We run the central stores of our region's public hospitals, and can no longer staff the night shifts.
We invite tenders for autonomous pallet stacker forklifts that store and fetch pallets with no driver aboard.

1. Volume and price: 200 trucks a year, at about €45,000 each without the charger.
2. Load: 1,400 kg, centred 600 mm from the fork face, set on rack beams 2,200 mm high. The truck lifts it at 100 mm/s or faster, and does so 300,000 times in its life.
3. Pallets: 1,000 mm wide and 1,200 mm deep, entered from the 1,000 mm side, with no boards on the floor. Their two openings are 100 mm high and run from 80 to 400 mm either side of the centre line. The same pallets stand on the floor under the racks.
4. Buildings: with its forks down the truck passes doors 2,500 mm high. It is at most 1,100 mm wide and 1,900 mm long, and weighs at most 1,100 kg with its battery.
5. Travel: dry, level concrete indoors. At least 15 mm clear under the truck, also with worn wheels. At least 0.9 m/s laden, and an emergency stop from laden speed in at most 0.7 m of braking.
6. Duty: ten full lifts and 1.5 km of travel an hour, for five hours between charges.
7. Charging: our chargers give 24 V. Their two poles press on the truck's left side, seen looking toward the forks, centred 292 and 330 mm above the floor.
8. Safety: ISO 3691-4, with detection of people ahead and beside the truck.
9. Navigation: no wires in the floor. The truck must find its place among stacks 1,800 mm high.
10. Service: one mechanic with a lift table can take out the battery or the lifting motor. Two people can push a dead, empty truck out of an aisle.

The designer's answer:

Axes: x across, y toward the fork tips from the fork face, z up from the floor.

**1. Legs inside the forks**
- A counterweight loses. The length limit leaves 1,900 - 1,150 = 750 mm behind the fork face. Even with an axle at that face, the load's 1,400 x 0.6 = 840 kg m needs 2,240 kg of truck centred 375 mm back. The limit is 1,100 kg.
- Legs outside the pallet lose too: 1,000 mm plus two legs of 100 is 1,200 mm wide.
- So each leg runs under its fork and enters the pallet with it. The heights add up to 30 clear, 50 of leg, 4 of gap and 6 of fork plate: 90 mm, in an opening of 100.

**2. Legs that carry the bending without a seam**
- The payload puts 1,400 x 9.81 x 938/1,008 = 12.8 kN on the load wheels. With the truck's share I allow 7.5 kN a leg.
- At the leg's root, 738 mm from the axle centre, 100 x 50 mm of steel sees 7,500 x 738/41,700 = 133 MPa.
- Each leg is one piece of S355 plate that flares by R30 into a pad. The upright is welded to the pad, away from the peak moment.
- Two 80 mm wheels share each leg's load on a free rocker: 3.75 kN each, against a rating of 600 kg.

**3. Forks 60 mm deep**
- Each fork is a 6 mm bent plate, 200 mm wide, on two 30 mm ribs. Half the load at 600 mm gives 4.1 kN m, or 79 MPa at the lower edge by the fork face.
- The heel, where rib, fork and carriage plate meet, is the harder place. The ribs are bevelled there and welded through.
- With 20 mm ribs the heels would last an estimated 0.4 million full picks, only a third more than the 300,000 asked, and a break drops the load. At 30 mm the stress at the upper edge falls from 73 to 60 MPa. A weld's life grows with the cube of that, to 0.72 million; the thicker plate takes back about 15%, which leaves 0.6.
- The ribs clear the legs by only 8 mm, so their thickness goes outward and sets the forks' width.

**4. A mast that passes the door**
- A pallet on the beams has its deck at 2,300 mm. A one-stage mast would need rails up to the carriage's upper rollers, about 490 mm higher, and would miss the 2,500 mm door.
- An inner mast rises 1,250 mm, and chains double this. The forks reach 2,590 mm.
- At full lift, foot and top rollers still stand 362 mm apart. The load's 13.7 kN at 774 mm makes 10.6 kN m, which puts almost 15 kN on each.
- The uprights are sawn channel with milled tracks. The inner mast's H is two such channels, welded back to back.

**5. Lifting**
- Thrust needed: 2 x (1,400 + 180 kg of carriage) + 180 kg of inner mast, times 9.81 = 32.8 kN. Two 40 mm plungers give 36.4 kN at 145 bar.
- A ball screw avoids oil, but needs a brake of its own. Plungers are held by shut valves.
- The plungers stand outside the uprights, which leaves the middle free for chains and carriage.
- The pump's 9 L/min over 2,513 mm² gives almost 60 mm/s. I count on 57, or about 115 mm/s at the forks.

**6. One steered drive wheel**
- Traction: rolling at 2% takes 2,400 x 9.81 x 0.02 x 0.115 = 54 N m. The motor gives 4.77 x 28 x 0.92 = 123 N m. At 3,000 rpm the 230 mm wheel runs at 1.3 m/s; laden, it is held to 1.0.
- Brake: 10 N m puts 304 N m through a 350 N m gearbox. That is 2.6 kN on 2,400 kg, and stops it from 1.0 m/s in about 0.5 m.
- A worm gearbox would resist pushing. Helical and bevel gears turn backward, and two screws release the brake.
- Steering: with 7 kN on the 75 mm tyre, scrub takes 0.7 x 7,000 x 0.075/4 = 92 N m. The servo gives 1.27 x 122.5 x 0.88 = 137 N m, at 147 degrees a second.
- A four-point slewing bearing carries the unit under a 20 mm plate. The plate is machined loose and screwed in, so bearing seat and gear centres come from one set-up.
- Sprung casters steady both corners and leave the drive wheel loaded. Five 2 mm shims over each come out one by one as the drive tyre wears.
- The casters' upper stops hold after 5.5 mm. They stand 250 mm from the line over which the truck tips, so it leans 1.3 degrees first; with 11 mm it would lean 2.5. Wear between two shims takes 2 mm of the 5.5, which leaves 3.5 for floor and tyre before the drive wheel loses grip.

**7. Seeing people and finding the way**
- Two safety scanners look out of slots at the skirt's corners. The bulkhead is notched at their level, so they see along both flanks.
- A reflector scanner on a post looks out above 2,140 mm, over the stacks and the lowered mast. A gyroscope bridges the gaps.

**8. Power, cables and hoses**
- Hourly use: ten lifts of 22 s at 3.6 kW take 220 Wh, travel about 280 and electronics about 150. Five hours take 3.3 of the 4.3 kWh in a 24 V, 180 Ah lithium battery.
- Traction leads rise in a loop over the motor, as it turns with the wheel. A spring reel pays out the forks' lead. Hoses bend to 76 mm.

**Making**
- Chassis, carriage, forks: laser-cut S355 and S235, bent where needed, welded and painted. The 30 mm ribs are plasma-cut, and so are the 50 mm legs, which are then milled and reamed.
- Pins, hubs, stubs, pulleys: turned. Steering gears: hobbed.
- Cover and deck: vacuum-formed ABS, since 200 sets a year would not repay injection tools. The cover tool's end walls slope 5 degrees for release.
- Bought: motors, gearboxes, slewing bearing, cylinders, power unit, chains, rollers, casters, scanners, controllers, battery.

**Assembly**
1. Weld and paint chassis, inner mast and carriage.
2. Shim the rollers, run the carriage into the inner mast, and close it with the screwed foot tie.
3. Fit load wheels, casters and floor sensors.
4. Screw in the drive plate, raise the drive unit to it, then add servo and angle encoder.
5. Hang the power unit on its two studs. Lower in the inner mast, then drop the top rollers into their slots.
6. Fit cylinders, hoses and chains; fill and bleed.
7. Fit panels, battery, bumper and post, then the deck, and the console after it. Test the stops, then close the cover.

**Check**
- Price: not costed. Channel masts, laser-cut plate, formed covers and bought drives serve it.
- Load and height: forks reach 2,590 mm for a deck at 2,300, met. Laden at full height, the centre of gravity is about 2,400 mm up and 150 mm inside the line from drive wheel to load wheel, so the truck tips at about 3.6 degrees, an estimate to be tested. It creeps with a raised load. The casters hold it after 5.5 mm, when the lean has used 53 of the 150 mm. The drive wheel's grip on uneven spots is to be tested with these stops.
- Lifting speed: about 115 mm/s, met by calculation.
- Life: the rib heels are the weak spot, estimated at 0.6 million full picks, twice the 300,000 asked. To be tested. A break drops the load, so the mechanic also looks the heels over for cracks every 50,000 picks.
- Pallets: forks span 150 to 350 mm from the centre line, 90 mm high, or 95 at the tips with a fully worn drive tyre. Met. At a rack the legs enter the pallet on the floor below, 200 to 300 mm from the centre line and 80 high, or 83 at their tips with that tyre. Met. Narrower pallets don't fit.
- Door: 2,214 mm, met.
- Width: 974 mm over stop button and key, met. These stand 3 and 5 mm outside the bumper.
- Length: 1,721 mm, met. The lamp overhangs the bumper by 46 mm, about 2 m up.
- Mass: about 1,015 kg, to be weighed.
- Clearance: 26 mm under the rockers, or 21 with 5 mm worn off the load wheels; 21 under the bulkhead with 10 mm worn off the drive tyre. Met.
- Travel: 1.0 m/s laden with the forks trailing, met; forks first it is missed, at 0.3. Braking: 0.5 m by calculation, to be tested.
- Duty: to be tested.
- Charging: 22 mm strips at 292 and 330 mm, met with a new drive tyre. A fully worn one lowers them by 9 mm, so the poles' centres run 2 mm inside the strips' edges; contact there is to be tested.
- Safety: to be tested to ISO 3691-4. No scanner covers the space between the forks, so forks first the truck is held to 0.3 m/s. A third safety scanner must watch there, and would free the 0.9 m/s; how it sees past a carried pallet has to be worked out.
- Navigation: to be tested. A raised mast hides reflectors behind it, so where they must hang to leave enough in sight has to be worked out.
- Service: the battery slides out and the power unit leaves its studs to the front, with the mast down. Met. Pushing a dead truck: to be tested.

**Open points**
- The model below still lacks the scanner that watches ahead of the forks.
- This holds up its release, and so do the tests of tipping and of the rib heels.

design.py (build123d, millimetres) builds the pieces and their assembly, and ends with product, the parts list, where each made piece names the folder of its shop programs. Its other words: bodies: what moves as one, the first standing still; joins: how the copies of a body hold; joints: a tree, each at 0 in the pose drawn; stops: copies that meet at the end of a range; couples: gears, screws, belts and cables; rolls: how it runs on the floor; springs: their two ends; cables: drawn only; order: each copy with the way it comes from, and how far; show: about six seconds of the product at work; along: threaded on before the wire is fixed; carries: the load of its use; yearly: how many are made in a year; spec: the ratings, loads, sizes and flows of such a product; drives: what moves each axis; tools: tool points with their payload; tolerances: datums, sizes and fits that matter, by piece. Part 1 of 6:

FILE: design.py
"""Driverless pallet stacker, 1,400 kg. x across, y toward the fork tips, z up; the fork face is at y = 0."""
import math
from functools import cache

from build123d import *


SIDES = (-1, 1)
UP, DOWN, FRONT, BACK, LEFT, RIGHT = (0, 0, 1), (0, 0, -1), (0, -1, 0), (0, 1, 0), (-1, 0, 0), (1, 0, 0)
CLEAR = {3: 3.4, 4: 4.5, 5: 5.5, 6: 6.6, 8: 9, 10: 11, 12: 13.5, 16: 17.5}  # clearance holes
PITCH = {3: 0.5, 4: 0.7, 5: 0.8, 6: 1, 8: 1.25, 10: 1.5, 12: 1.75, 16: 2}
LEAD_IN, PRESS, SLIP, KEYED, FIT_UP = 0.5, 0.03, 0.05, 0.02, 0.08  # chamfer; interference, play and a keyed hub's play; gap under a curved seam

# Lift
PAYLOAD, LOAD_CENTRE = 1400, 600
FORK_LOW, FORK_TOP = 90, 296  # top of the forks when lowered, and as they stand
STROKE = 1250  # the forks rise twice as far
RAISED = (FORK_TOP - FORK_LOW) / 2

# Chassis
BODY_X, SIDE_T = 452, 6
SIDE_REAR, SIDE_FRONT, SIDE_Z0, SIDE_Z1, SIDE_KNEE = -130, -324, 145, 1135, (-286, 1062)
BULK_Y, BULK_T, BULK_X, BULK_TOP_X, GROUND = -240, 12, BODY_X - SIDE_T, 431, 30
BAY_Y = BULK_Y - BULK_T
SKIRT_TOP, SKIRT_LOW, SKIRT_NOSE, SKIRT_SWEEP, SKIRT_TONGUE = 235, 87, -503, 600, 7  # the tongue ends 7 degrees into the sweep
SKIRT_CORNER, SKIRT_BROW = (BODY_X, -447, 72), (160, SKIRT_NOSE, SKIRT_SWEEP)
WELL_X, WELL_Y, WELL_T, WELL_R = 140, -180, 4, 6  # the wheel well behind the bulkhead
CASTER_PLATE_Z, CASTER_PLATE_T, CASTER_PLATE_X = 175, 12, 168
GUARD_R, GUARD_LEG, GUARD_T, GUARD_H = 102, 92, 3, 100
SLOT_END_X, SLOT_END_L, SCAN_NOTCH = 172, 40.5, (88, 135)  # the scanners' slot runs from the skirt's tongue along the whole side
CHEEK_X, CHEEK_T, CHEEK_FRONT = 200, 10, -476
CHEEK_WINDOWS = [(-464, -300, 560, 648), (-440, -290, 385, 530)]
SHELF_Z, SHELF_T, SHELF_INSET = 660, 8, 22
DIVIDER_X, ROOF_Z, ROOF_T, ROOF_INSET = 165, 1005, 10, 16
LEDGE_T, LEDGE_X, LEDGE_FRONT = 8, 405, -290

# Ways for cables and hoses
GLAND_THREAD, LEAD_HOLE, HOSE_HOLE, FLOOR_WAY = 16, 18, 30, (-232, 205)
BULKHEAD_WAYS = {"left stop": (-410, 1094), "right stop": (410, 1094), "socket": (-405, 907), "key": (-399, 552), "reset": (-399, 473)}
SHELF_WAYS, ROOF_WAY = [(-422, -392, -360, -264), (174, 200, -500, -320), (350, 410, -392, -310)], (196, 410, -404, -320)
WAY_R, LINER_T, LINER_H = 10, 2, 20
SCANNER_WAY, MAST_WAY_Z, POST_WAY_Z, DUCT_Z, LIGHT_WAY_Z, LIDAR_WAY_Y = (428, -300), 1120, 1075, 1192, 1790, 8

# Legs and load wheels
LEG_X, LEG_W, LEG_TOP, LEG_TIP = 250, 100, 80, 925  # the forks fit open-bottom pallets of 1,000 x 1,200
LEG_WINDOW, LEG_WINDOW_W, LEG_WINDOW_R = (565, 775), 79, 12
LEG_TOOLING = [(x, y) for x in (-25, 25) for y in (525, 815)]  # the leg is screwed down through these while its window is milled
ROOT_Y, ROOT_R, LEG_PAD_X, LEG_LUG_X, LEG_LUG_Y = -98, 30, 380, 160, -150  # the leg flares into a pad for the upright and a lug for the cross plate
CROSS_Z, CROSS_T, CROSS_REAR = 52, 20, -28  # leads lie on it, in the 20 that the lowered foot tie leaves
CROSS_TOP, LEG_CHEEK_X = CROSS_Z + CROSS_T, (LEG_W + LEG_WINDOW_W) / 4
AXLE_Y, TANDEM, LOAD_WHEEL_D, LOAD_WHEEL_W = 670, 112, 80, 60
ROCKER_Z, ROCKER_T, ROCKER_PIN_D, SHIM_T, AXLE_END_D = 54, 6, 20, 1.5, 12
ROCKER_HUB_D, ROCKER_HUB_END, ROCKER_BUSH = 30, 28, (23, 30, 1.5, 20)  # ISO 3547 flanged bush: outside, flange, its thickness, shank
WHEEL_BEARING, BEARING_FIT = (20, 47, 14), 0.01  # 6204 and the interference of its seats
ROCKER_IN = LOAD_WHEEL_W / 2 + SHIM_T
CASTER_X, CASTER_Y, CASTER_D, CASTER_W, CASTER_TRAIL, CASTER_TOP_T = 262, -350, 125, 50, 30, 5
CASTER_BASE, CASTER_HOLES = (104, 84, 8), [(x, y) for x in (-40, 40) for y in (-30, 30)]
CASTER_SHIM_T, CASTER_SHIMS = 2, 5  # one comes out for each 2 that the drive tyre wears
CASTER_Z = CASTER_PLATE_Z - CASTER_SHIMS * CASTER_SHIM_T
CASTER_PIVOT, CASTER_STOP, CASTER_SWING, CASTER_ARM_T = -49, 22, (-4, 4), 6  # the swing arm's pivot, its stop pin ahead of that, and its degrees down and up
CASTER_YOKE_Z, CASTER_SPRING_X, CASTER_SPRING = -22, 46, (5, 28, 66, 79)  # wire, outside, fitted and free length

# Mast
OUTER, INNER = (132, 55, 14), (96, 45, 13)  # mast profile: depth, flange, wall. Its tracks are milled in heavier channel, and the inner H is two of them
TRACK_R, TRACK_STOCK, SEAM_BEVEL = 3, 2, 4  # the tracks' root radius, which the rollers' edges have too; what is milled off; the H's weld groove
MAST_X, MAST_Y, MAST_TOP, INNER_X = 370, BULK_Y + OUTER[0] / 2, 1780, 308
TIE_T, TIE_H, TIE_R, TIE_FRONT, MID_TIE_Z, TOP_TIE_Z, TOP_TIE_END = 10, 80, 14, -280, 1394, 1678, -224
DUCT = (70, 20, 3)
HEAD_Z, HEAD_T, HEAD_X, HEAD_FRONT, HEAD_REAR, EAR_W, EAR_ROOT = 1937, 25, 450, -240, -100, 70, 384
BEAM_T, BEAM_X, BEAM_LOBE_X, BEAM_LOW, BEAM_ARCH = 20, INNER_X, 108, 1790, 1895
FOOT_Z, FOOT_T, FOOT_X, FOOT_BAND = 92 + RAISED, 15, (250, 316), (-170, -110)
FOOT_SCREW_Y, FOOT_DOWEL = (-26, 26), 24  # along the web, and along each flange
INNER_Z0 = FOOT_Z + FOOT_T
FOOT_ROLLER_Z, GUIDE_Z0, GUIDE_Z1, TOP_ROLLER_Z = INNER_Z0 + 29, INNER_Z0 + 85, HEAD_Z - 73, 1748
ROLLER_BORE, ROLLER_RACE, ROLLER_W, ROLLER_HUB_W, ROLLER_PLAY = 35, 52, 30, 24, 0.5
ROLLER_SHIM, LEAST_SHIM = 3, 1  # shims of 1 to 5 behind each roller take up 4 either way on the frames' widths
PAD_D, PAD_T, PAD_SINK, PAD_THREAD = 44, 7.5, 20, 22
ROLLER_D, FOOT_ROLLER_D = INNER[0] - 2 * INNER[2] - ROLLER_PLAY, OUTER[0] - 2 * OUTER[2] - ROLLER_PLAY
ROLLER_REACH = ROLLER_HUB_W + PAD_T + ROLLER_PLAY  # from a roller's seat to the web that its pad runs on
CARRIAGE_ROLLER_X, TOP_ROLLER_X, FOOT_ROLLER_X = INNER_X - INNER[2] - ROLLER_REACH, INNER_X + INNER[2] + ROLLER_REACH, MAST_X - OUTER[2] - ROLLER_REACH
STUB_COLLAR, STUB_SPIGOT, FOOT_STUB_BEVEL, CARRIAGE_STUB_BEVEL = 44, 40, 6, 8
TOP_FLANGE, TOP_FLATS, TOP_PIN_HOLES = (88, 9), 56, [(-33, 0), (33, 0)]
TOP_SWITCH_AT, TOP_SWITCH_HOLES, TOP_SWITCH_T, TOP_SWITCH_L = (-285, 1637), [(-45, -12), (-45, 12)], 6, 45
FLAG, FLAG_GAP, FLAG_AHEAD = (24, 60, 8), 3, 20  # it meets the top switch so far before the plungers' stop
LOW_FLAG, LOW_FLAG_GAP = (24, 31, 6), 4  # it hangs from the foot tie, before the low switch's face when the mast is down
CYLINDER_X, CYLINDER_Z, CYLINDER_TOP, BARREL_D, GLAND_D, GLAND_L, ROD_D = 411, 165, 1748, 54, 60, 94, 40
BARREL_BASE, PORT_Z, PORT_Y, SEAT_T = 60, 205, -272, 20
UNION_D, UNION_THREAD, UNION_L, HOSE_END_L, HOSE_Z = 16, 10, 14, 50, 582  # ISO 8434-1 10L unions, M16 x 1.5
STRAP_T, STRAP_H, STRAP_EAR = 3, 50, 56
STRAP_HOLES = [(y, z) for y in (-46, 46) for z in (-15, 15)]

# Chains and pulleys
CHAIN_X, CHAIN_H, PULLEY_Y, PULLEY_Z = 200, 15, -170, 1835
PULLEY_TREAD, PULLEY_RIM, PULLEY_W, PULLEY_GAP, PULLEY_CHAIN = 84, 110, 30, 2.5, 22
PULLEY_SHIM = 1  # shims of 0 to 2 each side take up the hangers' gap as welded
PULLEY_BEARING, PULLEY_RACE = (30, 62, 23.8), 44  # 3206
PULLEY_X, PULLEY_SEAT = CHAIN_X - PULLEY_W / 2, (PULLEY_W - PULLEY_BEARING[2]) / 2
HANGER_T, HANGER_W, HANGER_BORE, HANGER_GAP, CHAIN_R = 10, 66, PULLEY_BEARING[0] + 0.2, PULLEY_W + 2 * PULLEY_GAP, (PULLEY_TREAD + CHAIN_H) / 2
PIN_FLANGE, PIN_HOLES, KEEPER_AT, KEEPER_L = (62, 6), [(-23, 0), (23, 0)], (0, 66), 30  # the keeper stands 3 over the chain
LUG_T, LUG_W, ANCHOR_LUG_Z, CHAIN_LUG_Z = 20, 50, 1400, 110
ANCHOR_TAIL, ANCHOR_STUD, ANCHOR_EYE, ANCHOR_PIN = 45, 145, 45, 12
SPLIT_RING_R, SPLIT_RING_WIRE, SPLIT_RING_HOLE, SPLIT_RING_Z = 15, 1.6, 5, 8 - ANCHOR_TAIL
GUSSET_T, GUSSET_Y, GUSSET_Z = 10, -212, (1368, 1538)
BLOCK_T, BLOCK_X = BULK_Y - TIE_FRONT - TIE_T, (CHAIN_X + LUG_W / 2 + GUSSET_T, 352)
REEL_AT, REEL, REEL_OUTLET, REEL_HOLES = (-85, -58), (130, 56, 140), -48, [(-30, 0), (30, 0)]  # pays out the forks' lead: drum, width, height
TAB_W, TAB_T, FORK_TAB_Z = 30, 8, 150  # the tab whose gland clamps that lead

# Carriage; heights from the top of the forks
FORK_L, FORK_W, FORK_H, FORK_T, FORK_R = 1150, 200, 60, 6, 6
FORK_TIP_L, FORK_TIP_W, FORK_TIP_H, FORK_TAPER, FORK_WINDOW = 60, 140, 35, 800, (685, 80, 220)
CARRIAGE_X, CARRIAGE_H, CARRIAGE_T = 358, 560, 20
RIB_T, RIB_IN, RIB_END, RIB_HEEL, RIB_SHANK = 30, 58, 1030, -72, 300  # the ribs clear the leg by 8 a side
RIB_BEVEL, RIB_BEVEL_L = 28, 60  # the weld groove, and how far it runs each way from the heel's inside corner
BRACKET_X, BRACKET_T, BRACKET_Z, CARRIAGE_ROLLER_Z = 232, 20, (19, 445), (56, 455)
BRACKET_ROOT_R = 15  # at the root of the upper roller's ear; it ends short of the head beam
EYE_D, EYE_L, EYE_CLEAR, EYE_THREAD, EYE_NOTCH, EYE_Z = 12, 70, 14, 20, (28, 4), 15
PALLET_EYE_Z, WIRE_TAB_Z = 20, 140

# Drive unit, about the steering axis
DRIVE_Y, WHEEL_D, WHEEL_W, RIM_D = -338, 230, 75, 180
HUB_X, HUB_T, HUB_D, HUB_PILOT, WHEEL_WEB, WHEEL_PCD, OUTPUT_D = 22, 16, 110, 45, 12, 80, 45
CASE_X, CASE_D, LAY_X, CASE_HEAD = (44, 120), 156, 74, (236, 280)
HELICAL, BEVEL = 3.5, 8
MODULE, RING_TEETH, PINION_TEETH, SENSOR_TEETH, BACKLASH, GEARHEAD_RATIO = 2.5, 105, 30, 21, 0.2, 35
RING_Z, GEAR_W, RING_HUB, NECK_D = CASE_HEAD[1], 20, 3, 150
SLEW_Z, SLEW_H, SLEW_RACE, SLEW_D, SLEW_IN_PCD, SLEW_OUT_PCD = RING_Z + GEAR_W + RING_HUB, 28, 204, 260, 178, 236
SLEW_TOP, SLEW_SEAT = SLEW_Z + SLEW_H, (SLEW_D + 2, 1)
PLATE_Z, PLATE_T, PLATE_BORE, PLATE_INSET = SLEW_TOP - SLEW_SEAT[1], 20, 210, 12
PLATE_TOP = PLATE_Z + PLATE_T
MOTOR_Z, MOTOR_L, SHIELD_L, MOTOR_PILOT, TIE_BOLT_PCD, SHAFT_D, ROTOR_D = SLEW_TOP + 2, 190, 35, 100, 128, 20, 80
BRAKE_Z, BRAKE_L, BRAKE_D, BRAKE_PCD = MOTOR_Z + MOTOR_L, 48, 110, 96
ENCODER_Z, ENCODER_L, ENCODER_D, ENCODER_PCD, TAIL_D = BRAKE_Z + BRAKE_L, 24, 58, 70, 10
PHASE_ANGLES, PHASE_R, STUD_H, TIE_BOLT_SINK = (-20, 0, 20), 66, 16, 10
PINION_ANGLE, PINION_Z, PINION_TOP, PINION_HUB, PINION_BORE, PINION_SHAFT_L, KEY_W = -34, RING_Z + 1.5, PLATE_Z - 1, 40, 22, 36, 6
GEARHEAD_NOSE, GEARHEAD_PCD, GEARHEAD_W, GEARHEAD_FLANGE = 70, 85, 76, 8  # the flange of a size 75 planetary gearhead
SERVO_Z, SERVO_W, SERVO_L, SERVO_PCD, SERVO_KEY = 455, 60, 100, 70, 5
SENSOR_NOSE, SENSOR_NOSE_L, SENSOR_PCD, SENSOR_SHAFT, SENSOR_REACH = 36, 10, 48, 10, 30  # the clamping flange of a 58 mm encoder
SENSOR_ANGLE, SENSOR_Z, SENSOR_TOP, SENSOR_W, SENSOR_HUB = -140, RING_Z + 3, PLATE_TOP - SENSOR_NOSE_L - 2, 14, 28
GEAR_PIN_D, GEAR_PIN_L, GEAR_PIN_Z = 3, 26, PLATE_Z - 5
DOG_D, DOG_H, STEER_SWITCH_R, STEER_SWITCH_ANGLES, DOWEL_D, DOWEL_L, DOWEL_ANGLES = 20, 36, 118, (8, 172), 8, 30, (-110, 70)
DOWEL_SUNK, DOWEL_FIT, DOWEL_SLOT = 18, DOWEL_D + KEYED, (DOWEL_D + 4, 15)  # its length in the slewing ring; its fit in the drive plate; the second one's slot there: length, depth
PLATE_X, PLATE_PLAY, DRIVE_LEDGE_X, DRIVE_LEDGE_FRONT, DRIVE_LEDGE_T = 190, 2, 160, -392, 20
DRIVE_LEDGE_HOLES = [(176, y) for y in (-272, -322, -372)]

# White cover: plan of a flank at its foot and at its top (corner y, crease x, crease y, crown y)
COVER_Z0, COVER_Z1, COVER_WALL, COVER_REAR, COVER_CORNER = SKIRT_TOP + 1, 1132, 3.9, -284, 72
COVER_X = (445.5, 437.5)  # at the rear and at the corner, for draft
COVER_RUN_OUT = 40  # the formed shape runs on past the trimmed edges
COVER_FOOT, COVER_TOP = (-447, 160, -498, -503), (-453, 250, -504, -516)
SCOOP_DEPTH, SCOOP_X, SCOOP_TOP, SCOOP_RAMP, SCOOP_R = (4, 17), (235, 300), 860, 46, 70
DIP_X, DIP_Z = (240, 424), 1034
COVER_SCREW_Y, COVER_SCREW_Z = -306, (400, 690, 960)
INSERT_D, INSERT_L, INSERT_HEAD, INSERT_GRIP, INSERT_THREAD = 7, 14, (12, 1.3), 4.5, 6  # rivet nuts as set

# Black deck
DECK_Z0, DECK_Z1, DECK_WALL, DECK_EDGE, DECK_DRAFT = ROOF_Z + ROOF_T, 1190, 3.5, 16, 3
DECK_PLAN = [(439, -180), (431, -445, 66), (245, -497, 300)]
DECK_CROWN, DECK_REAR = -510, BAY_Y - 1
TROUGH_DEPTH, TROUGH_Y, TROUGH_X = 88, (-300, -510), (415, 215)
DECK_SCREWS, DECK_SEAT, DECK_LIFT, DECK_BUSH = [(x, -272) for x in (-385, -140, 140, 385)], 0.5, 0.5, (9, 13, 1)

# Bumper
BUMPER_PLAN = [(483, -124), (483, -470, 112), (200, -525, 500)]
BUMPER_Z, BUMPER_H, STRIP_T, BAND_T = 53, 32, 22, 5
WING_Z, WING_T, WING_IN, WING_WEB, WING_SCREW_X, WING_POST, WING_POST_D = 66, 6, LEG_PAD_X + 4, 18, (398, 430), (205, -472), 16
SCANNER_AT, SCANNER_HOLES = (392, -400), [(-18, 0), (18, 0)]

# Post and its head
POST, POST_R, POST_Y, POST_TOP = (120, 80, 5), 10, -360, 2036
POST_FOOT_T, POST_FOOT_HOLES = 12, [(x, y) for x in (-82, 82) for y in (-45, 45)]
POST_Z0, POST_FRONT = DECK_Z0 + POST_FOOT_T, POST_Y - POST[1] / 2
CAP_T, CAP_W, CAP_Y, TABLE_Y, TABLE_GAP = 8, 160, (-450, -292), -386, 24
TABLE_Z, TABLE_HOLES, LIDAR_PCD = POST_TOP + CAP_T + TABLE_GAP, [(x, y) for x in (-68, 68) for y in (-52, 52)], 70
LIDAR_D, LIDAR_H = 104, 138
YOKE_T, YOKE_W, YOKE_Z, HEAD_TILT = 3, 100, (1890, 2030), 25
YOKE_IN, YOKE_HOLES = YOKE_W / 2 - YOKE_T, [(x, z) for x in (-25, 25) for z in (1908, 2012)]
OBSTACLE_AT, OBSTACLE_HOLES, LAMP_AT, LAMP_D, LAMP_TILT = (-500, 1990), (-24, 0), (-484, 2088), 88, 20
LIGHT_Z, LIGHT_L, LIGHT_W, LIGHT_HOLES = 1868, 262, 42, (-120, 120)
HOLDER_Z, HOLDER_T, HOLDER_HOLES, PENDANT_AT, PENDANT_GRIP = 1492, 3, [(y, 1540) for y in (-378, -342)], (112, -366), 40
HOLDER_SLEEVE = (45, 2, 50)

# Console: x across, y up its face, z toward the user
CONSOLE_W, CONSOLE_H, CONSOLE_D, CONSOLE_R, CONSOLE_T = 370, 340, 50, 34, 2
CONSOLE_Y, CONSOLE_Z, CONSOLE_TILT = -420, 1183, 3
CONSOLE_SCREWS = [(x, y) for x in (-161, 161) for y in (24, 316)]
BUTTON_X, BUTTON_Y, BUTTON_D, BUTTON_L = (-114, -38, 38, 114), 72, 22, 36  # IEC 60947 22 mm buttons
SCREEN_Y, SCREEN, SCREEN_CUT, SCREEN_GLASS = 214, (152, 106), (124, 84), (118, 72)
SCREEN_HOLES = [(x, y) for x in (-69, 69) for y in (-40, 40)]
GLAND_X, GLAND_Z, CONSOLE_WAY_Y, PILLAR_D = (-120, 0, 120), 34, 140, 10
CONSOLE_EAR_T, CONSOLE_EAR_Z, CONSOLE_EAR_HOLES = 4, (1230, 1475), [(-368, z) for z in (1255, 1450)]

# Fittings of the side plates: y, z
STOP_AT, STOP_HOLES = (-196, 1094), [(-22, -22), (22, 22)]
SOCKET_AT, SOCKET_HOLES = (-214, 907), [(0, -33), (0, 33)]
CONTACT_AT, CONTACT_HOLES = (-230, 311), [(x, y) for x in (-63, 63) for y in (-35, 35)]
CONTACT_WAYS = [(-268, 330), (-268, 292)]  # a gland behind each strip, for its pole
KEY_AT, RESET_AT, SIDE_WAY_Y = (-220, 552), (-220, 473), -220
SWITCH_PLATE, SWITCH_PLATE_T, SWITCH_PLATE_HOLES = (-274, -170, 445, 585), 2, [(-264, 515), (-180, 515)]
SWITCH_WINDOW = (-235, -205, 453, 572)

# Power and electrics; places on the panels are x, z
BATTERY_X, BATTERY, SLIDE_X = -115, (540, 178, 324), (-155, 155)
SLIDE, SLIDE_Y, SLIDE_GROOVE, SLIDE_SINK, SLIDE_HOLES, SLIDE_LUG_Y = (30, 6, 200), -112, 3, 13, (-60, 60), -101
BATTERY_Y, BATTERY_Z = BAY_Y - 4 - BATTERY[1] / 2, SHELF_Z + SHELF_T + SLIDE[1] - SLIDE_GROOVE
BATTERY_HOLES, BATTERY_PIN_D, BATTERY_PIN_Z, BATTERY_STOP = [(x, SLIDE_LUG_Y) for x in SLIDE_X], 12, 280, (-380, 975)
PUMP_AT, PUMP_Z, PUMP_BLOCK_H, PUMP_FRONT, PUMP_STUD_X, PUMP_STUD_L = (300, -340), 445, 60, -80, (245, 355), 190
PANEL_T, POWER_PANEL, LOGIC_PANEL, PANEL_MARGIN = 8, (-390, -214, 235, 654), (180, 424, 674, 998), 10
CONTROLLER_AT, CONTACTOR_AT, FUSE_AT = (-302, 338), [(-345, 485), (-255, 592)], [(-345, 592), (-255, 485)]  # main, then pump
COMPUTER_AT, BOARD_AT, SERVO_DRIVER_AT, CONVERTER_AT, SAFETY_AT = (302, 932), (251, 828), (230, 732), (292, 732), (366, 780)
CONTROLLER_HOLES, COMPUTER_HOLES = [(x, y) for x in (-68, 68) for y in (-76, 76)], [(x, y) for x in (-88, 88) for y in (-35, 35)]
CONTACTOR_HOLES, FUSE_HOLES, MODULE_HOLES, SAFETY_HOLES = [(-31, 0), (31, 0)], [(-20, 0), (20, 0)], [(0, -46), (0, 46)], [(0, -78), (0, 78)]
BOARD, BOARD_HOLES, BOARD_LIFT = (130, 80, 1.6), [(x, y) for x in (-60, 0, 60) for y in (-35, 35)], 10
BOARD_PLUGS = {"supply": (-45, -31), "bus": (-18, -31), "valve": (14, -31), "horn": (29, -31), "safety": (45, -31),
               "lamp": (-46, 31), "left light": (-30, 31), "right light": (-14, 31), "buttons": (34, 31)}
FLANGE_T, FOOT_HOLES, SWITCH_HOLES = 3, [(-34, 0), (34, 0)], [(-8, 0), (8, 0)]
GYRO_AT, HORN_AT, WIRE_AT, READER_AT, READER_HOLES = (-330, -345), (262, -428), (112, -64), (0, -155), [(-110, 0), (110, 0)]
LOW_SWITCH_AT, JUNCTION_AT, FORK_JUNCTION_AT = (-10, -95), (-415, 282), (0, 200)
JUNCTION_HOLES = [(0, -83), (0, 83)]

# Screws: standard, thread, length. Those in steel and aluminium are locked with medium threadlocker.
SCREWS = {
    "Rocker set screw": ("ISO4026", 5, 12), "Caster screw": ("ISO4762", 8, 25), "Wheel screw": ("ISO4762", 10, 25),
    "Ring screw": ("ISO4762", 8, 65), "Slewing screw": ("ISO4762", 8, 40), "Motor bolt": ("ISO4762", 8, 200),
    "Brake screw": ("ISO4762", 5, 60), "Encoder screw": ("ISO4762", 3, 10), "Gearhead screw": ("ISO4762", 6, 25),
    "Servo screw": ("ISO4762", 5, 20), "Pinion screw": ("ISO4762", 8, 30), "Angle encoder screw": ("ISO4762", 4, 30),
    "Drive plate screw": ("ISO4762", 10, 35), "Switch screw": ("ISO4762", 4, 25), "Top pin screw": ("ISO7380", 8, 20),
    "Foot screw": ("ISO4762", 6, 25), "Cylinder screw": ("ISO4762", 12, 45), "Strap screw": ("ISO4762", 6, 12), "Pad screw": ("ISO10642", 8, 25),
    "Pulley pin screw": ("ISO4762", 6, 16), "Keeper screw": ("ISO4762", 6, 25), "Top switch screw": ("ISO7380", 6, 16), "Reel screw": ("ISO4762", 6, 30),
    "Switch plate screw": ("ISO7380", 4, 8), "Pump motor screw": ("ISO4762", 6, 16), "Tank screw": ("ISO4762", 5, 12),
    "Slide screw": ("ISO10642", 5, 12), "Battery screw": ("ISO4762", 8, 20), "Battery stop screw": ("ISO4762", 8, 16), "Panel screw": ("ISO4762", 6, 16),
    "Unit screw": ("ISO4762", 4, 10), "Board screw": ("ISO7045", 3, 6), "Sensor screw": ("ISO4762", 4, 10),
    "Junction screw": ("ISO4762", 4, 12), "Reader screw": ("ISO4762", 5, 25), "Scanner screw": ("ISO4762", 5, 20), "Bumper screw": ("ISO4762", 6, 16),
    "Fitting screw": ("ISO4762", 4, 10), "Post screw": ("ISO4762", 10, 25), "Table screw": ("ISO4762", 6, 40),
    "Lidar screw": ("ISO4762", 5, 16), "Post fitting screw": ("ISO7380", 5, 10), "Head screw": ("ISO4762", 5, 12),
    "Light screw": ("ISO7380", 4, 16), "Face screw": ("ISO7380", 4, 10), "Screen screw": ("ISO7045", 3, 6),
    "Deck screw": ("ISO7380", 6, 12), "Cover screw": ("ISO7380", 5, 20),
}
HEADS = {"ISO4762": {3: (5.5, 3), 4: (7, 4), 5: (8.5, 5), 6: (10, 6), 8: (13, 8), 10: (16, 10), 12: (18, 12)},
         "ISO7380": {4: (7.6, 2.2), 5: (9.5, 2.75), 6: (10.5, 3.3), 8: (14, 4.4)}, "ISO7045": {3: (5.6, 2.4)}}
SUNK_HEAD = 2.24  # of ISO 10642, in diameters


# ---------------------------------------------------------------- sketches and features

def outline(points):
    """A closed sketch through (x, y) or (x, y, corner radius)."""
    with BuildSketch() as sketch:
        Polygon(*[p[:2] for p in points], align=None)
        for p in points:
            if len(p) > 2:
                fillet(sketch.vertices().sort_by_distance((p[0], p[1], 0))[0], p[2])
    return sketch.sketch


def rectangle(x0, x1, y0, y1, r=0):
    return outline([(x, y, r) if r else (x, y) for x, y in ((x0, y0), (x1, y0), (x1, y1), (x0, y1))])


def mirrored(half):
    """The right half of an outline, followed by its left half."""
    return [*half, *[(-p[0], *p[1:]) for p in reversed(half) if p[0]]]


def inset(path, by):
    """The path that runs at a distance to the right of an open one, with its corner radii."""
    ways = [(Vector(*b[:2]) - Vector(*a[:2])).normalized() for a, b in zip(path, path[1:])]
    moved = []
    for p, a, b in zip(path, [ways[0], *ways], [*ways, ways[-1]]):
        shift = Vector(a.Y + b.Y, -a.X - b.X) * (by / (1 + a.dot(b)))
        moved.append((p[0] + shift.X, p[1] + shift.Y, *[r + by * math.copysign(1, a.cross(b).Z) for r in p[2:]]))
    return moved


def strip(path, thickness):
    """The section of a bent strip that lies to the right of the path."""
    return outline([*path, *inset(path, thickness)[::-1]])


def circle_of(pcd, count, first=0):
    return [polar(pcd / 2, first + 360 * k / count) for k in range(count)]


def polar(r, angle, centre=(0, 0)):
    return centre[0] + r * math.cos(math.radians(angle)), centre[1] + r * math.sin(math.radians(angle))


def around(centre, spots):
    return [(centre[0] + x, centre[1] + y) for x, y in spots]


def holes(spots, d):
    with Locations(*spots):
        Circle(d / 2, mode=Mode.SUBTRACT)


def block(x0, x1, y0, y1, z0, z1, r=0, mode=Mode.ADD):
    extrude(Pos(0, 0, z0) * rectangle(x0, x1, y0, y1, r), z1 - z0, dir=UP, mode=mode)


def boss(spots, d, height, way=UP, mode=Mode.ADD):
    with Locations(*[Plane(Vector(*p), z_dir=way) for p in spots]):
        Cylinder(d / 2, height, align=(Align.CENTER, Align.CENTER, Align.MIN), mode=mode)


def drill(spots, d, depth, way=DOWN):
    boss(spots, d, depth, way, Mode.SUBTRACT)


def at_height(spots, z):
    return [(x, y, z) for x, y in spots]


def countersink(spots, d, way=DOWN):
    with Locations(*[Plane(Vector(*p), z_dir=way) for p in spots]):
        Cone(d / 2, 0, d / 2, align=(Align.CENTER, Align.CENTER, Align.MIN), mode=Mode.SUBTRACT)


def drill_to_point(spots, d, depth, way):
    """A blind hole that ends in a 118 degree drill's cone."""
    drill(spots, d, depth, way)
    with Locations(*[Plane(Vector(*p) + Vector(way) * depth, z_dir=way) for p in spots]):
        Cone(d / 2, 0, 0.3 * d, align=(Align.CENTER, Align.CENTER, Align.MIN), mode=Mode.SUBTRACT)


def turn(profile, mode=Mode.ADD):
    """Revolves (radius, z) about z."""
    revolve(Plane.XZ * outline(profile), Axis.Z, mode=mode)


def steps(*lengths, start=0, lead_in=LEAD_IN, bevel=0):
    """The profile of a shaft of (diameter, length) steps, chamfered at both ends, or bevelled for a weld at the first."""
    points, z, first = [], start, bevel or lead_in
    for d, length in lengths:
        points += [(d / 2, z), (d / 2, z := z + length)]
    (r0, z0), (r1, z1) = points[0], points[-1]
    return [(0, z0), (r0 - first, z0), (r0, z0 + first), *points[1:-1], (r1, z1 - lead_in), (r1 - lead_in, z1), (0, z1)]


def bore(d, z0, z1):
    """The inside of a ring's profile, from z1 down to z0, with its lead-ins."""
    return [(d / 2 + LEAD_IN, z1), (d / 2, z1 - LEAD_IN), (d / 2, z0 + LEAD_IN), (d / 2 + LEAD_IN, z0)]


def ring(d_in, d_out, z0, z1):
    return [(d_in / 2, z0), (d_out / 2, z0), (d_out / 2, z1), (d_in / 2, z1)]


def channel(depth, flange, wall):
    return outline(mirrored([(depth / 2, 0), (depth / 2, flange), (depth / 2 - wall, flange), (depth / 2 - wall, wall)]))


def rail(depth, flange, wall, bevel=0):
    """A mast channel, with the root radii of its tracks, and its heels bevelled for a weld."""
    heel = [(depth / 2 - bevel, 0), (depth / 2, bevel)] if bevel else [(depth / 2, 0)]
    return outline(mirrored([*heel, (depth / 2, flange), (depth / 2 - wall, flange), (depth / 2 - wall, wall, TRACK_R)]))


def involute(teeth):
    """A 20 degree spur gear's outline, with a tooth on +x."""
    pitch = MODULE * teeth / 2
    base, root, tip = pitch * math.cos(math.radians(20)), pitch - 1.25 * MODULE, pitch + MODULE
    roll = lambda r: math.tan(math.acos(base / r)) - math.acos(base / r)
    half = lambda r: math.degrees((math.pi * MODULE - BACKLASH) / (4 * pitch) + roll(pitch) - roll(max(r, base)))
    low = max(base, root)
    radii = [low, (2 * low + tip) / 3 if low > root else pitch, tip]
    edges = []
    for k in range(teeth):
        middle = 360 * k / teeth
        rise, fall = [polar(r, middle - half(r)) for r in radii], [polar(r, middle + half(r)) for r in radii[::-1]]
        foot = [polar(root, middle - half(low)), polar(root, middle + half(low)), polar(root, middle + 360 / teeth - half(low))]
        edges += [Edge.make_three_point_arc(*rise), Edge.make_line(rise[-1], fall[0]), Edge.make_three_point_arc(*fall), Edge.make_line(*foot[1:])]
        if low > root:
            edges += [Edge.make_line(foot[0], rise[0]), Edge.make_line(fall[-1], foot[1])]
    return Face(Wire(edges))


def mix(a, b, t):
    return a + (b - a) * t


def ease(t):
    t = min(max(t, 0), 1)
    return t * t * (3 - 2 * t)


def nose_plan(by):
    """The body's plan in front of the bulkhead, at a distance inside the skirt's outer face."""
    return outline(inset(mirrored([(BODY_X, BAY_Y), SKIRT_CORNER, SKIRT_BROW]), by))


def panel_corners(panel):
    return [(x, z) for x in (panel[0] + PANEL_MARGIN, panel[1] - PANEL_MARGIN) for z in (panel[2] + PANEL_MARGIN, panel[3] - PANEL_MARGIN)]


PINION_AT = polar(MODULE * (RING_TEETH + PINION_TEETH) / 2, PINION_ANGLE, (0, DRIVE_Y))
SENSOR_AT = polar(MODULE * (RING_TEETH + SENSOR_TEETH) / 2, SENSOR_ANGLE, (0, DRIVE_Y))
STEER_SWITCH_AT = [polar(STEER_SWITCH_R, angle, (0, DRIVE_Y)) for angle in STEER_SWITCH_ANGLES]
RING_HOLES, SLEW_HOLES, DOG_AT = circle_of(SLEW_IN_PCD, 6), circle_of(SLEW_OUT_PCD, 6, 30), polar(SLEW_IN_PCD / 2, -90)
DOWELS = [polar(SLEW_OUT_PCD / 2, angle) for angle in DOWEL_ANGLES]
TIE_BOLTS, BRAKE_HOLES, ENCODER_HOLES = circle_of(TIE_BOLT_PCD, 4, 45), circle_of(BRAKE_PCD, 3, 60), circle_of(ENCODER_PCD, 2, 90)
WHEEL_HOLES, GEARHEAD_HOLES, SERVO_HOLES = circle_of(WHEEL_PCD, 5), circle_of(GEARHEAD_PCD, 4), circle_of(SERVO_PCD, 4, 45)
SENSOR_HOLES, LIDAR_HOLES = circle_of(SENSOR_PCD, 3, SENSOR_ANGLE), circle_of(LIDAR_PCD, 3, 90)
POWER_UNIT_HOLES = [*around(CONTROLLER_AT, CONTROLLER_HOLES), *[h for at in CONTACTOR_AT for h in around(at, CONTACTOR_HOLES)], *[h for at in FUSE_AT for h in around(at, FUSE_HOLES)]]
LOGIC_UNIT_HOLES = [*around(COMPUTER_AT, COMPUTER_HOLES), *around(SERVO_DRIVER_AT, MODULE_HOLES), *around(CONVERTER_AT, MODULE_HOLES), *around(SAFETY_AT, SAFETY_HOLES)]
FOOT_SCREWS = [(s * (INNER_X - INNER[2] / 2), MAST_Y + y) for s in SIDES for y in FOOT_SCREW_Y]
FOOT_DOWEL_Y = [s * (INNER[0] - INNER[2]) / 2 for s in SIDES]
FOOT_DOWELS = [(s * (INNER_X - FOOT_DOWEL), MAST_Y + y) for s in SIDES for y in FOOT_DOWEL_Y]
PLATE_SCREWS = [(s * x, y) for s in SIDES for x, y in DRIVE_LEDGE_HOLES]
SLIDE_SCREWS = around((BATTERY_X, BATTERY_Y), [(x, y) for x in SLIDE_X for y in SLIDE_HOLES])
PUMP_STUDS = [(x, PUMP_Z + PUMP_BLOCK_H / 2) for x in PUMP_STUD_X]
OBSTACLE_SCREWS = [polar(-ahead, HEAD_TILT, OBSTACLE_AT) for ahead in OBSTACLE_HOLES]


# ---------------------------------------------------------------- chassis

@cache
def make_bulkhead():
    """It is notched at both sides, so that the corner scanners see along the flanks and under the load."""
    low, high = SCAN_NOTCH
    with BuildPart() as part:
        with BuildSketch():
            add(outline(mirrored([(WELL_X, PLATE_TOP), (WELL_X, GROUND), (LEG_PAD_X, GROUND), (LEG_PAD_X, WING_Z + WING_T), (BULK_X, WING_Z + WING_T),
                                  (BULK_X, low), (LEG_PAD_X, low, 8), (LEG_PAD_X, high, 8), (BULK_X, high),
                                  (BULK_X, SIDE_Z1), (BULK_TOP_X, SIDE_Z1), (BULK_TOP_X, DECK_Z1, DECK_EDGE)])))
            holes([*[(s * CYLINDER_X, PORT_Z) for s in SIDES], FLOOR_WAY], HOSE_HOLE)
            holes(BULKHEAD_WAYS.values(), LEAD_HOLE)
            holes([(0, MAST_WAY_Z)], GLAND_THREAD)
            holes(PUMP_STUDS, 10)
            holes([(BATTERY_X + x, BATTERY_Z + BATTERY_PIN_Z) for x in SLIDE_X], BATTERY_PIN_D + 2)
            holes([*panel_corners(POWER_PANEL), *panel_corners(LOGIC_PANEL)], 6)
        extrude(amount=BULK_T)
        drill([(s * x, WING_Z + WING_T, BULK_T / 2) for s in SIDES for x in WING_SCREW_X], 6, low - WING_Z - WING_T, BACK)
    return part.part


def side_plate(fitted):
    with BuildPart() as part:
        with BuildSketch():
            add(outline([(SIDE_REAR, SIDE_Z0, 10), (SIDE_FRONT, SIDE_Z0), (SIDE_FRONT, SIDE_KNEE[1], 60), (SIDE_KNEE[0], SIDE_Z1), (SIDE_REAR, SIDE_Z1, 10)]))
            holes([(COVER_SCREW_Y, z) for z in COVER_SCREW_Z], CLEAR[5])
            holes(around(STOP_AT, [(y * (-1 if fitted else 1), z) for y, z in STOP_HOLES]), 4)
            holes([(SIDE_WAY_Y, STOP_AT[1])], 11)
            if fitted:
                holes([*around(SOCKET_AT, SOCKET_HOLES), *around(CONTACT_AT, CONTACT_HOLES), *SWITCH_PLATE_HOLES], 4)
                holes([(SIDE_WAY_Y, SOCKET_AT[1])], LEAD_HOLE)
                holes(CONTACT_WAYS, GLAND_THREAD)
                add(rectangle(*SWITCH_WINDOW, 5), mode=Mode.SUBTRACT)
        extrude(amount=SIDE_T)
    return part.part


@cache
def make_left_side_plate():
    return side_plate(True)


@cache
def make_right_side_plate():
    return side_plate(False)


@cache
def make_switch_plate():
    """Comes off the left side with the key switch and the reset button."""
    with BuildPart() as part:
        with BuildSketch():
            add(rectangle(*SWITCH_PLATE, 6))
            holes([KEY_AT, RESET_AT], BUTTON_D + 0.4)
            holes(SWITCH_PLATE_HOLES, CLEAR[4])
        extrude(amount=SWITCH_PLATE_T)
    return part.part


@cache
def make_skirt():
    """A band round the nose, cut away at both corners for the safety scanners."""
    sweep = math.atan2(SKIRT_CORNER[1] - SKIRT_NOSE, BODY_X - SKIRT_BROW[0])
    centre = (SKIRT_BROW[0] - SKIRT_SWEEP * math.tan(sweep / 2), SKIRT_NOSE + SKIRT_SWEEP)
    step = [polar(r, SKIRT_TONGUE - 90, centre) for r in (SKIRT_SWEEP + 20, SKIRT_SWEEP - 200)]
    with BuildPart() as part:
        with BuildSketch():
            add(strip(mirrored([(BODY_X, SIDE_FRONT), SKIRT_CORNER, SKIRT_BROW]), SIDE_T))
        extrude(amount=SKIRT_TOP - SKIRT_LOW)
        with BuildSketch():
            add(outline([*step, (BODY_X + 10, step[1][1]), (BODY_X + 10, step[0][1])]))
            mirror(about=Plane.YZ)
        extrude(amount=SIDE_Z0 - SKIRT_LOW, mode=Mode.SUBTRACT)
    return part.part


@cache
def make_wheel_well():
    with BuildPart() as part:
        with BuildSketch():
            add(strip(mirrored([(-WELL_X - WELL_T, BULK_Y), (-WELL_X - WELL_T, WELL_Y, WELL_R + WELL_T)]), WELL_T))
        extrude(amount=PLATE_Z - PLATE_PLAY - CROSS_Z)
    return part.part


@cache
def make_caster_plate():
    with BuildPart() as part:
        with BuildSketch():
            add(nose_plan(SIDE_T + FIT_UP))
            add(rectangle(CASTER_PLATE_X, BODY_X, SKIRT_NOSE, BAY_Y), mode=Mode.INTERSECT)
            holes(around((CASTER_X, CASTER_Y), CASTER_HOLES), 8)
            holes(around(SCANNER_AT, SCANNER_HOLES), CLEAR[5])
            holes(around((-GYRO_AT[0], GYRO_AT[1]), [(y, x) for x, y in FOOT_HOLES]), 4)
            holes([SCANNER_WAY], LEAD_HOLE)
        extrude(amount=CASTER_PLATE_T)
    return part.part


@cache
def make_caster_guard():
    """Shuts the caster off from the scanner's slot; about the swivel axis."""
    with BuildPart() as part:
        with BuildSketch():
            add(strip([(GUARD_R, GUARD_LEG), (GUARD_R, -GUARD_R, GUARD_R), (-GUARD_LEG, -GUARD_R)], GUARD_T))
        extrude(amount=GUARD_H)
    return part.part


@cache
def make_slot_end():
    """Closes the scanner's slot between the caster's guard and the skirt's tongue."""
    with BuildPart() as part:
        with BuildSketch():
            add(rectangle(-SLOT_END_L, 0, -GUARD_H, 0))
        extrude(amount=GUARD_T)
    return part.part


@cache
def make_caster_shim():
    with BuildPart() as part:
        with BuildSketch():
            RectangleRounded(*CASTER_BASE)
            holes(CASTER_HOLES, CLEAR[8])
        extrude(amount=CASTER_SHIM_T)
    return part.part


@cache
def make_cheek():
    with BuildPart() as part:
        with BuildSketch():
            add(rectangle(CHEEK_FRONT, BAY_Y, CASTER_PLATE_Z + CASTER_PLATE_T, SHELF_Z))
            for window in CHEEK_WINDOWS:
                add(rectangle(*window, 15), mode=Mode.SUBTRACT)
        extrude(amount=CHEEK_T)
        drill(at_height(around(JUNCTION_AT, JUNCTION_HOLES), 0), 4, CHEEK_T, UP)
    return part.part


@cache
def make_drive_plate():
    """Machined loose, and screwed up against the two ledges and the top of the bulkhead's opening; its shoulders stop on the bulkhead.

    The slewing ring's front dowel slips into a hole; its rear one into a slot that points at this hole, and takes up the scatter of their distance."""
    axis = (0, DRIVE_Y)
    with BuildPart() as part:
        with BuildSketch():
            add(nose_plan(PLATE_INSET))
            add(rectangle(-PLATE_X, PLATE_X, SKIRT_NOSE, BAY_Y), mode=Mode.INTERSECT)
            add(outline(mirrored([(WELL_X - PLATE_PLAY, BAY_Y), (WELL_X - PLATE_PLAY, WELL_Y, WELL_R)])))
            holes([axis], PLATE_BORE)
            holes([PINION_AT], GEARHEAD_NOSE)
            holes([SENSOR_AT], SENSOR_NOSE)
            holes(around(axis, SLEW_HOLES), CLEAR[8])
            holes(PLATE_SCREWS, 10)
            holes(around(axis, DOWELS[:1]), DOWEL_FIT)
            holes(around(PINION_AT, GEARHEAD_HOLES), 6)
            holes(around(SENSOR_AT, SENSOR_HOLES), CLEAR[4])
        extrude(amount=PLATE_T)
        drill(at_height([h for at in STEER_SWITCH_AT for h in around(at, SWITCH_HOLES)], PLATE_T), 4, 12)
        drill([(*axis, 0)], *SLEW_SEAT, UP)
        with BuildSketch():
            with Locations(*around(axis, DOWELS[1:])):
                SlotOverall(DOWEL_SLOT[0], DOWEL_FIT, rotation=DOWEL_ANGLES[1])
        extrude(amount=DOWEL_SLOT[1], mode=Mode.SUBTRACT)
    return part.part


@cache
def make_drive_ledge():
    """Welded to a cheek, level with the top of the bulkhead's opening; the wheel's load presses the drive plate against it."""
    with BuildPart() as part:
        with BuildSketch():
            add(outline([(CHEEK_X, DRIVE_LEDGE_FRONT), (CHEEK_X, BAY_Y - 8), (CHEEK_X - 8, BAY_Y), (DRIVE_LEDGE_X, BAY_Y), (DRIVE_LEDGE_X, DRIVE_LEDGE_FRONT, 10)]))
            holes(DRIVE_LEDGE_HOLES, CLEAR[10])
        extrude(amount=DRIVE_LEDGE_T)
    return part.part


@cache
def make_shelf():
    with BuildPart() as part:
        with BuildSketch():
            add(nose_plan(SHELF_INSET))
            for window in SHELF_WAYS:
                add(rectangle(*window, WAY_R), mode=Mode.SUBTRACT)
            holes(around((BATTERY_X, BATTERY_Y), BATTERY_HOLES), 8)
            holes(SLIDE_SCREWS, 5)
            holes(around(HORN_AT, FOOT_HOLES), 4)
        extrude(amount=SHELF_T)
    return part.part


@cache
def make_battery_slide():
    """The battery's grooves run on two of them; z lies along it."""
    width, height, length = SLIDE
    fixings = [(0, -height / 2, y - SLIDE_Y) for y in SLIDE_HOLES]
    with BuildPart() as part:
        with BuildSketch():
            Rectangle(width, height)
        extrude(amount=length)
        drill([(0, -height / 2, SLIDE_LUG_Y - SLIDE_Y)], CLEAR[8], height, BACK)
        drill(fixings, CLEAR[5], height, BACK)
        countersink(fixings, SLIDE_SINK, BACK)
    return part.part


@cache
def make_divider():
    with BuildPart() as part:
        with BuildSketch():
            add(rectangle(CHEEK_FRONT, BAY_Y, SHELF_Z + SHELF_T, ROOF_Z))
            add(rectangle(CHEEK_FRONT + 40, BAY_Y - 40, SHELF_Z + 60, ROOF_Z - 50, 20), mode=Mode.SUBTRACT)
            holes([BATTERY_STOP], 8)
        extrude(amount=SHELF_T)
    return part.part


@cache
def make_roof():
    with BuildPart() as part:
        with BuildSketch():
            add(nose_plan(ROOF_INSET))
            holes(around((0, POST_Y), POST_FOOT_HOLES), 10)
            add(rectangle(*ROOF_WAY, WAY_R), mode=Mode.SUBTRACT)
        extrude(amount=ROOF_T)
    return part.part


@cache
def make_deck_ledge():
    """Carries the deck's rear edge, and closes its notch behind the post."""
    with BuildPart() as part:
        with BuildSketch():
            add(outline(mirrored([(LEDGE_X, BAY_Y), (LEDGE_X, LEDGE_FRONT, 8), (POST[0] / 2, LEDGE_FRONT, 5), (POST[0] / 2, POST_Y + POST[1] / 2 + 2)])))
            holes(DECK_SCREWS, 6)
        extrude(amount=LEDGE_T)
    return part.part


# ---------------------------------------------------------------- legs

@cache
def make_right_leg():
    """One piece of plate from nose to bulkhead, so that no seam carries the load's moment; it flares at its root, and the welds lie beyond the flares."""
    inner, outer, pin = LEG_X - LEG_W / 2, LEG_X + LEG_W / 2, ROCKER_Z - GROUND
    with BuildPart() as part:
        with BuildSketch():
            add(outline([(inner, BULK_Y), (LEG_PAD_X, BULK_Y), (LEG_PAD_X, ROOT_Y, 10), (outer, ROOT_Y, ROOT_R), (outer, LEG_TIP, 20), (inner, LEG_TIP, 20),
                         (inner, ROOT_Y, ROOT_R), (LEG_LUG_X, ROOT_Y), (LEG_LUG_X, LEG_LUG_Y), (inner, LEG_LUG_Y, 15)]))
            add(rectangle(LEG_X - LEG_WINDOW_W / 2, LEG_X + LEG_WINDOW_W / 2, *LEG_WINDOW, LEG_WINDOW_R), mode=Mode.SUBTRACT)
            holes(around((LEG_X, 0), LEG_TOOLING), CLEAR[6])
        extrude(amount=LEG_TOP - GROUND)
        drill([(inner, AXLE_Y, pin)], ROCKER_PIN_D, LEG_W, RIGHT)
        drill([(LEG_X + s * LEG_CHEEK_X, AXLE_Y, 0) for s in SIDES], 5, pin, UP)  # set screws on the pin's unloaded side
    return part.part


@cache
def make_left_leg():
    with BuildPart() as part:
        mirror(make_right_leg(), about=Plane.YZ)
    return part.part

@cache
def make_cross_plate():
    """Behind the legs' lugs it is narrower, and clears the ribs and the photo eyes' leads when the forks are down."""
    with BuildPart() as part:
        with BuildSketch():
            add(outline(mirrored([(LEG_LUG_X, WELL_Y, 5), (LEG_LUG_X, ROOT_Y), (LEG_LUG_X - 6, ROOT_Y + 6), (LEG_LUG_X - 6, CROSS_REAR, 8)])))
        extrude(amount=CROSS_T)
        drill(at_height([*around(WIRE_AT, FOOT_HOLES), *around(LOW_SWITCH_AT, SWITCH_HOLES)], CROSS_T), 4, 14)
        drill(at_height(around(READER_AT, READER_HOLES), 0), 5, 14, UP)
        drill(at_height(around(REEL_AT, REEL_HOLES), CROSS_T), CLEAR[6], CROSS_T)
    return part.part


@cache
def make_rocker_plate():
    drop = LOAD_WHEEL_D / 2 - ROCKER_Z
    with BuildPart() as part:
        with BuildSketch():
            add(outline(mirrored([(TANDEM / 2 + 16, drop - 14, 12), (TANDEM / 2 + 16, drop + 14, 12), (18, 22, 20)])))
            holes([(0, 0)], ROCKER_HUB_END)
            holes([(s * TANDEM / 2, drop) for s in SIDES], AXLE_END_D)
        extrude(amount=ROCKER_T)
    return part.part


ROCKER_PIN = steps((ROCKER_PIN_D - SLIP, LEG_W), start=-LEG_W / 2, lead_in=1)
ROCKER_OUT, HUB_END = ROCKER_IN + ROCKER_T, (ROCKER_HUB_END + PRESS, ROCKER_T)
ROCKER_HUB, ROCKER_HUB_BORE = steps(HUB_END, (ROCKER_HUB_D, 2 * ROCKER_IN), HUB_END, start=-ROCKER_OUT), bore(ROCKER_BUSH[0], -ROCKER_OUT, ROCKER_OUT)
AXLE_SEAT = (WHEEL_BEARING[0] + BEARING_FIT, WHEEL_BEARING[2] + SHIM_T)
WHEEL_AXLE = steps((AXLE_END_D + PRESS, ROCKER_T), AXLE_SEAT, (25, LOAD_WHEEL_W - 2 * WHEEL_BEARING[2]), AXLE_SEAT, (AXLE_END_D + PRESS, ROCKER_T), start=-ROCKER_OUT)


@cache
def make_rocker_pin():
    with BuildPart() as part:
        turn(ROCKER_PIN)
    return part.part


@cache
def make_rocker_hub():
    """Ties the rocker's plates, holds its two bushes, and keeps the dirt off the pin."""
    with BuildPart() as part:
        turn([*ROCKER_HUB[1:-1], *ROCKER_HUB_BORE])
    return part.part


@cache
def make_wheel_axle():
    with BuildPart() as part:
        turn(WHEEL_AXLE)
    return part.part


# ---------------------------------------------------------------- outer mast

@cache
def make_outer_upright():
    """The top roller's pin drops into the slot in its web. One flange is tapped for the top switch's bracket."""
    depth, _, wall = OUTER
    roller = TOP_ROLLER_Z - LEG_TOP
    with BuildPart() as part:
        extrude(rail(*OUTER), MAST_TOP - LEG_TOP, dir=UP)
        drill([(0, 0, roller)], STUB_COLLAR, wall, BACK)
        block(-STUB_COLLAR / 2, STUB_COLLAR / 2, 0, wall, roller, MAST_TOP - LEG_TOP, mode=Mode.SUBTRACT)
        drill([(x, 0, roller + z) for x, z in TOP_PIN_HOLES], 8, wall, BACK)
        drill([(depth / 2, MAST_X + x, z - LEG_TOP) for x, z in around(TOP_SWITCH_AT, TOP_SWITCH_HOLES)], 6, wall, LEFT)
    return part.part


def tie_section(end):
    return strip(mirrored([(MAST_X + TIE_T, end), (MAST_X + TIE_T, TIE_FRONT, TIE_R + TIE_T)]), TIE_T)


@cache
def make_mid_tie():
    with BuildPart() as part:
        extrude(tie_section(BULK_Y + OUTER[0] - 2), TIE_H, dir=UP)
        for s in SIDES:
            drill([(s * MAST_X, MAST_Y + y, TIE_H / 2 + z) for y, z in STRAP_HOLES], 6, TIE_T, (s, 0, 0))
    return part.part


@cache
def make_top_tie():
    with BuildPart() as part:
        extrude(tie_section(TOP_TIE_END), TIE_H, dir=UP)
    return part.part


@cache
def make_cable_duct():
    with BuildPart() as part:
        extrude(channel(*DUCT), TOP_TIE_Z + TIE_H - DUCT_Z, dir=UP)
    return part.part


@cache
def make_anchor_lug():
    """Its hole lies at the origin, its root toward +y."""
    with BuildPart() as part:
        with BuildSketch():
            add(outline(mirrored([(LUG_W / 2, PULLEY_Y - CHAIN_R - TIE_FRONT - TIE_T), (LUG_W / 2, -LUG_W / 2, 20)])))
            holes([(0, 0)], CLEAR[16])
        extrude(amount=LUG_T)
    return part.part


@cache
def make_anchor_gusset():
    root, (low, high) = TIE_FRONT + TIE_T, GUSSET_Z
    with BuildPart() as part:
        with BuildSketch():
            add(outline([(root, low, 5), (GUSSET_Y, low, 20), (GUSSET_Y, high - 40, 20), (GUSSET_Y - 25, high, 10), (root, high, 5)]))
        extrude(amount=GUSSET_T)
    return part.part


@cache
def make_anchor_block():
    """Lies behind the mid tie, and takes a chain's pull from the gusset to the upright."""
    with BuildPart() as part:
        with BuildSketch():
            Rectangle(TIE_H, BLOCK_T)
        extrude(amount=BLOCK_X[1] - BLOCK_X[0])
    return part.part


@cache
def make_top_switch_bracket():
    """About the switch's thread."""
    x, z = TOP_SWITCH_HOLES[1]
    with BuildPart() as part:
        with BuildSketch():
            add(rectangle(x - 12, 16, -z - 10, z + 10, 6))
            holes([(0, 0)], EYE_D)
            holes(TOP_SWITCH_HOLES, CLEAR[6])
        extrude(amount=TOP_SWITCH_T)
    return part.part


@cache
def make_cylinder_seat():
    with BuildPart() as part:
        with BuildSketch():
            add(rectangle(MAST_X, BULK_X, BULK_Y, MAST_Y + 40))
            holes([(CYLINDER_X, MAST_Y)], CLEAR[12])
        extrude(amount=SEAT_T)
    return part.part


@cache
def make_cylinder_strap():
    """Round the barrel at the origin; its ears lie on the mid tie, toward -y."""
    inner, ear = BARREL_D / 2 + 0.2, MAST_X + TIE_T - CYLINDER_X
    leg = [(STRAP_EAR, ear), (inner, ear, 2 * STRAP_T), (inner, 0)]
    with BuildPart() as part:
        with BuildSketch():
            add(strip(leg, STRAP_T))
            mirror(about=Plane.YZ)
            with BuildLine():
                RadiusArc((-inner, 0), (inner, 0), inner)
                Line((inner, 0), (inner + STRAP_T, 0))
                RadiusArc((-inner - STRAP_T, 0), (inner + STRAP_T, 0), inner + STRAP_T)
                Line((-inner - STRAP_T, 0), (-inner, 0))
            make_face()
        extrude(amount=STRAP_H / 2, both=True)
        drill([(x, ear, z) for x, z in STRAP_HOLES], CLEAR[6], STRAP_T, BACK)
    return part.part


# Each roller's hub slips on its stub, and is clamped there by the thrust pad's screw.
# A welded stub has a 6 fillet round its collar, and at its far end a groove weld that is dressed flush.
ROLLER_SEAT, SPIGOT_D = (ROLLER_BORE - 0.02, LEAST_SHIM + ROLLER_HUB_W - 0.5), STUB_SPIGOT - 0.2
TOP_PIN = steps(TOP_FLANGE, (STUB_COLLAR - 2 * SLIP, MAST_X - TOP_ROLLER_X - ROLLER_SHIM), ROLLER_SEAT, start=-TOP_FLANGE[1])
FOOT_STUB = steps((SPIGOT_D, INNER[2]), (STUB_COLLAR, FOOT_ROLLER_X - ROLLER_SHIM - INNER_X), ROLLER_SEAT, start=-INNER[2], bevel=FOOT_STUB_BEVEL)
CARRIAGE_STUB = steps((SPIGOT_D, BRACKET_T), (STUB_COLLAR, CARRIAGE_ROLLER_X - ROLLER_SHIM - BRACKET_X - BRACKET_T), ROLLER_SEAT, start=-BRACKET_T, bevel=CARRIAGE_STUB_BEVEL)
PAD_FACE, PAD_BORE = [(PAD_D / 2 - 1, PAD_T), (PAD_D / 2, PAD_T - 1)], [(PAD_SINK / 2, PAD_T), (CLEAR[8] / 2, PAD_T - (PAD_SINK - CLEAR[8]) / 2)]


def stub(profile):
    with BuildPart() as part:
        turn(profile)
        drill([(0, 0, profile[-1][1])], 8, PAD_THREAD)
    return part.part


@cache
def make_top_roller_pin():
    """One piece with its flange, whose screws lie in line with the roller's load; the flats pass under the head plate."""
    d, thickness = TOP_FLANGE
    with BuildPart() as part:
        add(stub(TOP_PIN))
        for s in SIDES:
            block(-d / 2, d / 2, s * TOP_FLATS / 2, s * d / 2, -thickness, 0, mode=Mode.SUBTRACT)
        drill(at_height(TOP_PIN_HOLES, 0), CLEAR[8], thickness)
    return part.part


@cache
def make_thrust_pad():
    """Stands 1.5 proud of its roller, and takes side loads on the greased web."""
    with BuildPart() as part:
        turn([(CLEAR[8] / 2, 0), (PAD_D / 2, 0), *PAD_FACE[::-1], *PAD_BORE])
    return part.part


# ---------------------------------------------------------------- inner mast

@cache
def make_inner_upright():
    with BuildPart() as part:
        extrude(rail(*INNER, SEAM_BEVEL), HEAD_Z - INNER_Z0, dir=UP)
        drill([(0, 0, FOOT_ROLLER_Z - INNER_Z0)], STUB_SPIGOT, INNER[2], BACK)
        drill([(x, INNER[2] / 2, 0) for x in FOOT_SCREW_Y], 6, 16, UP)
        drill_to_point([(x, FOOT_DOWEL, 0) for x in FOOT_DOWEL_Y], DOWEL_D, DOWEL_L - FOOT_T + 2, UP)
    return part.part


@cache
def make_guide_channel():
    with BuildPart() as part:
        extrude(rail(*INNER, SEAM_BEVEL), GUIDE_Z1 - GUIDE_Z0, dir=UP)
    return part.part


@cache
def make_head_plate():
    with BuildPart() as part:
        with BuildSketch():
            add(outline(mirrored([(BLOCK_X[1], HEAD_FRONT, 25), (EAR_ROOT, MAST_Y - EAR_W / 2, 20), (HEAD_X, MAST_Y - EAR_W / 2, 8), (HEAD_X, MAST_Y + EAR_W / 2, 8),
                                  (EAR_ROOT, MAST_Y + EAR_W / 2, 20), (BLOCK_X[1], HEAD_REAR, 25)])))
            holes([(s * CYLINDER_X, MAST_Y) for s in SIDES], CLEAR[12])
        extrude(amount=HEAD_T)
    return part.part
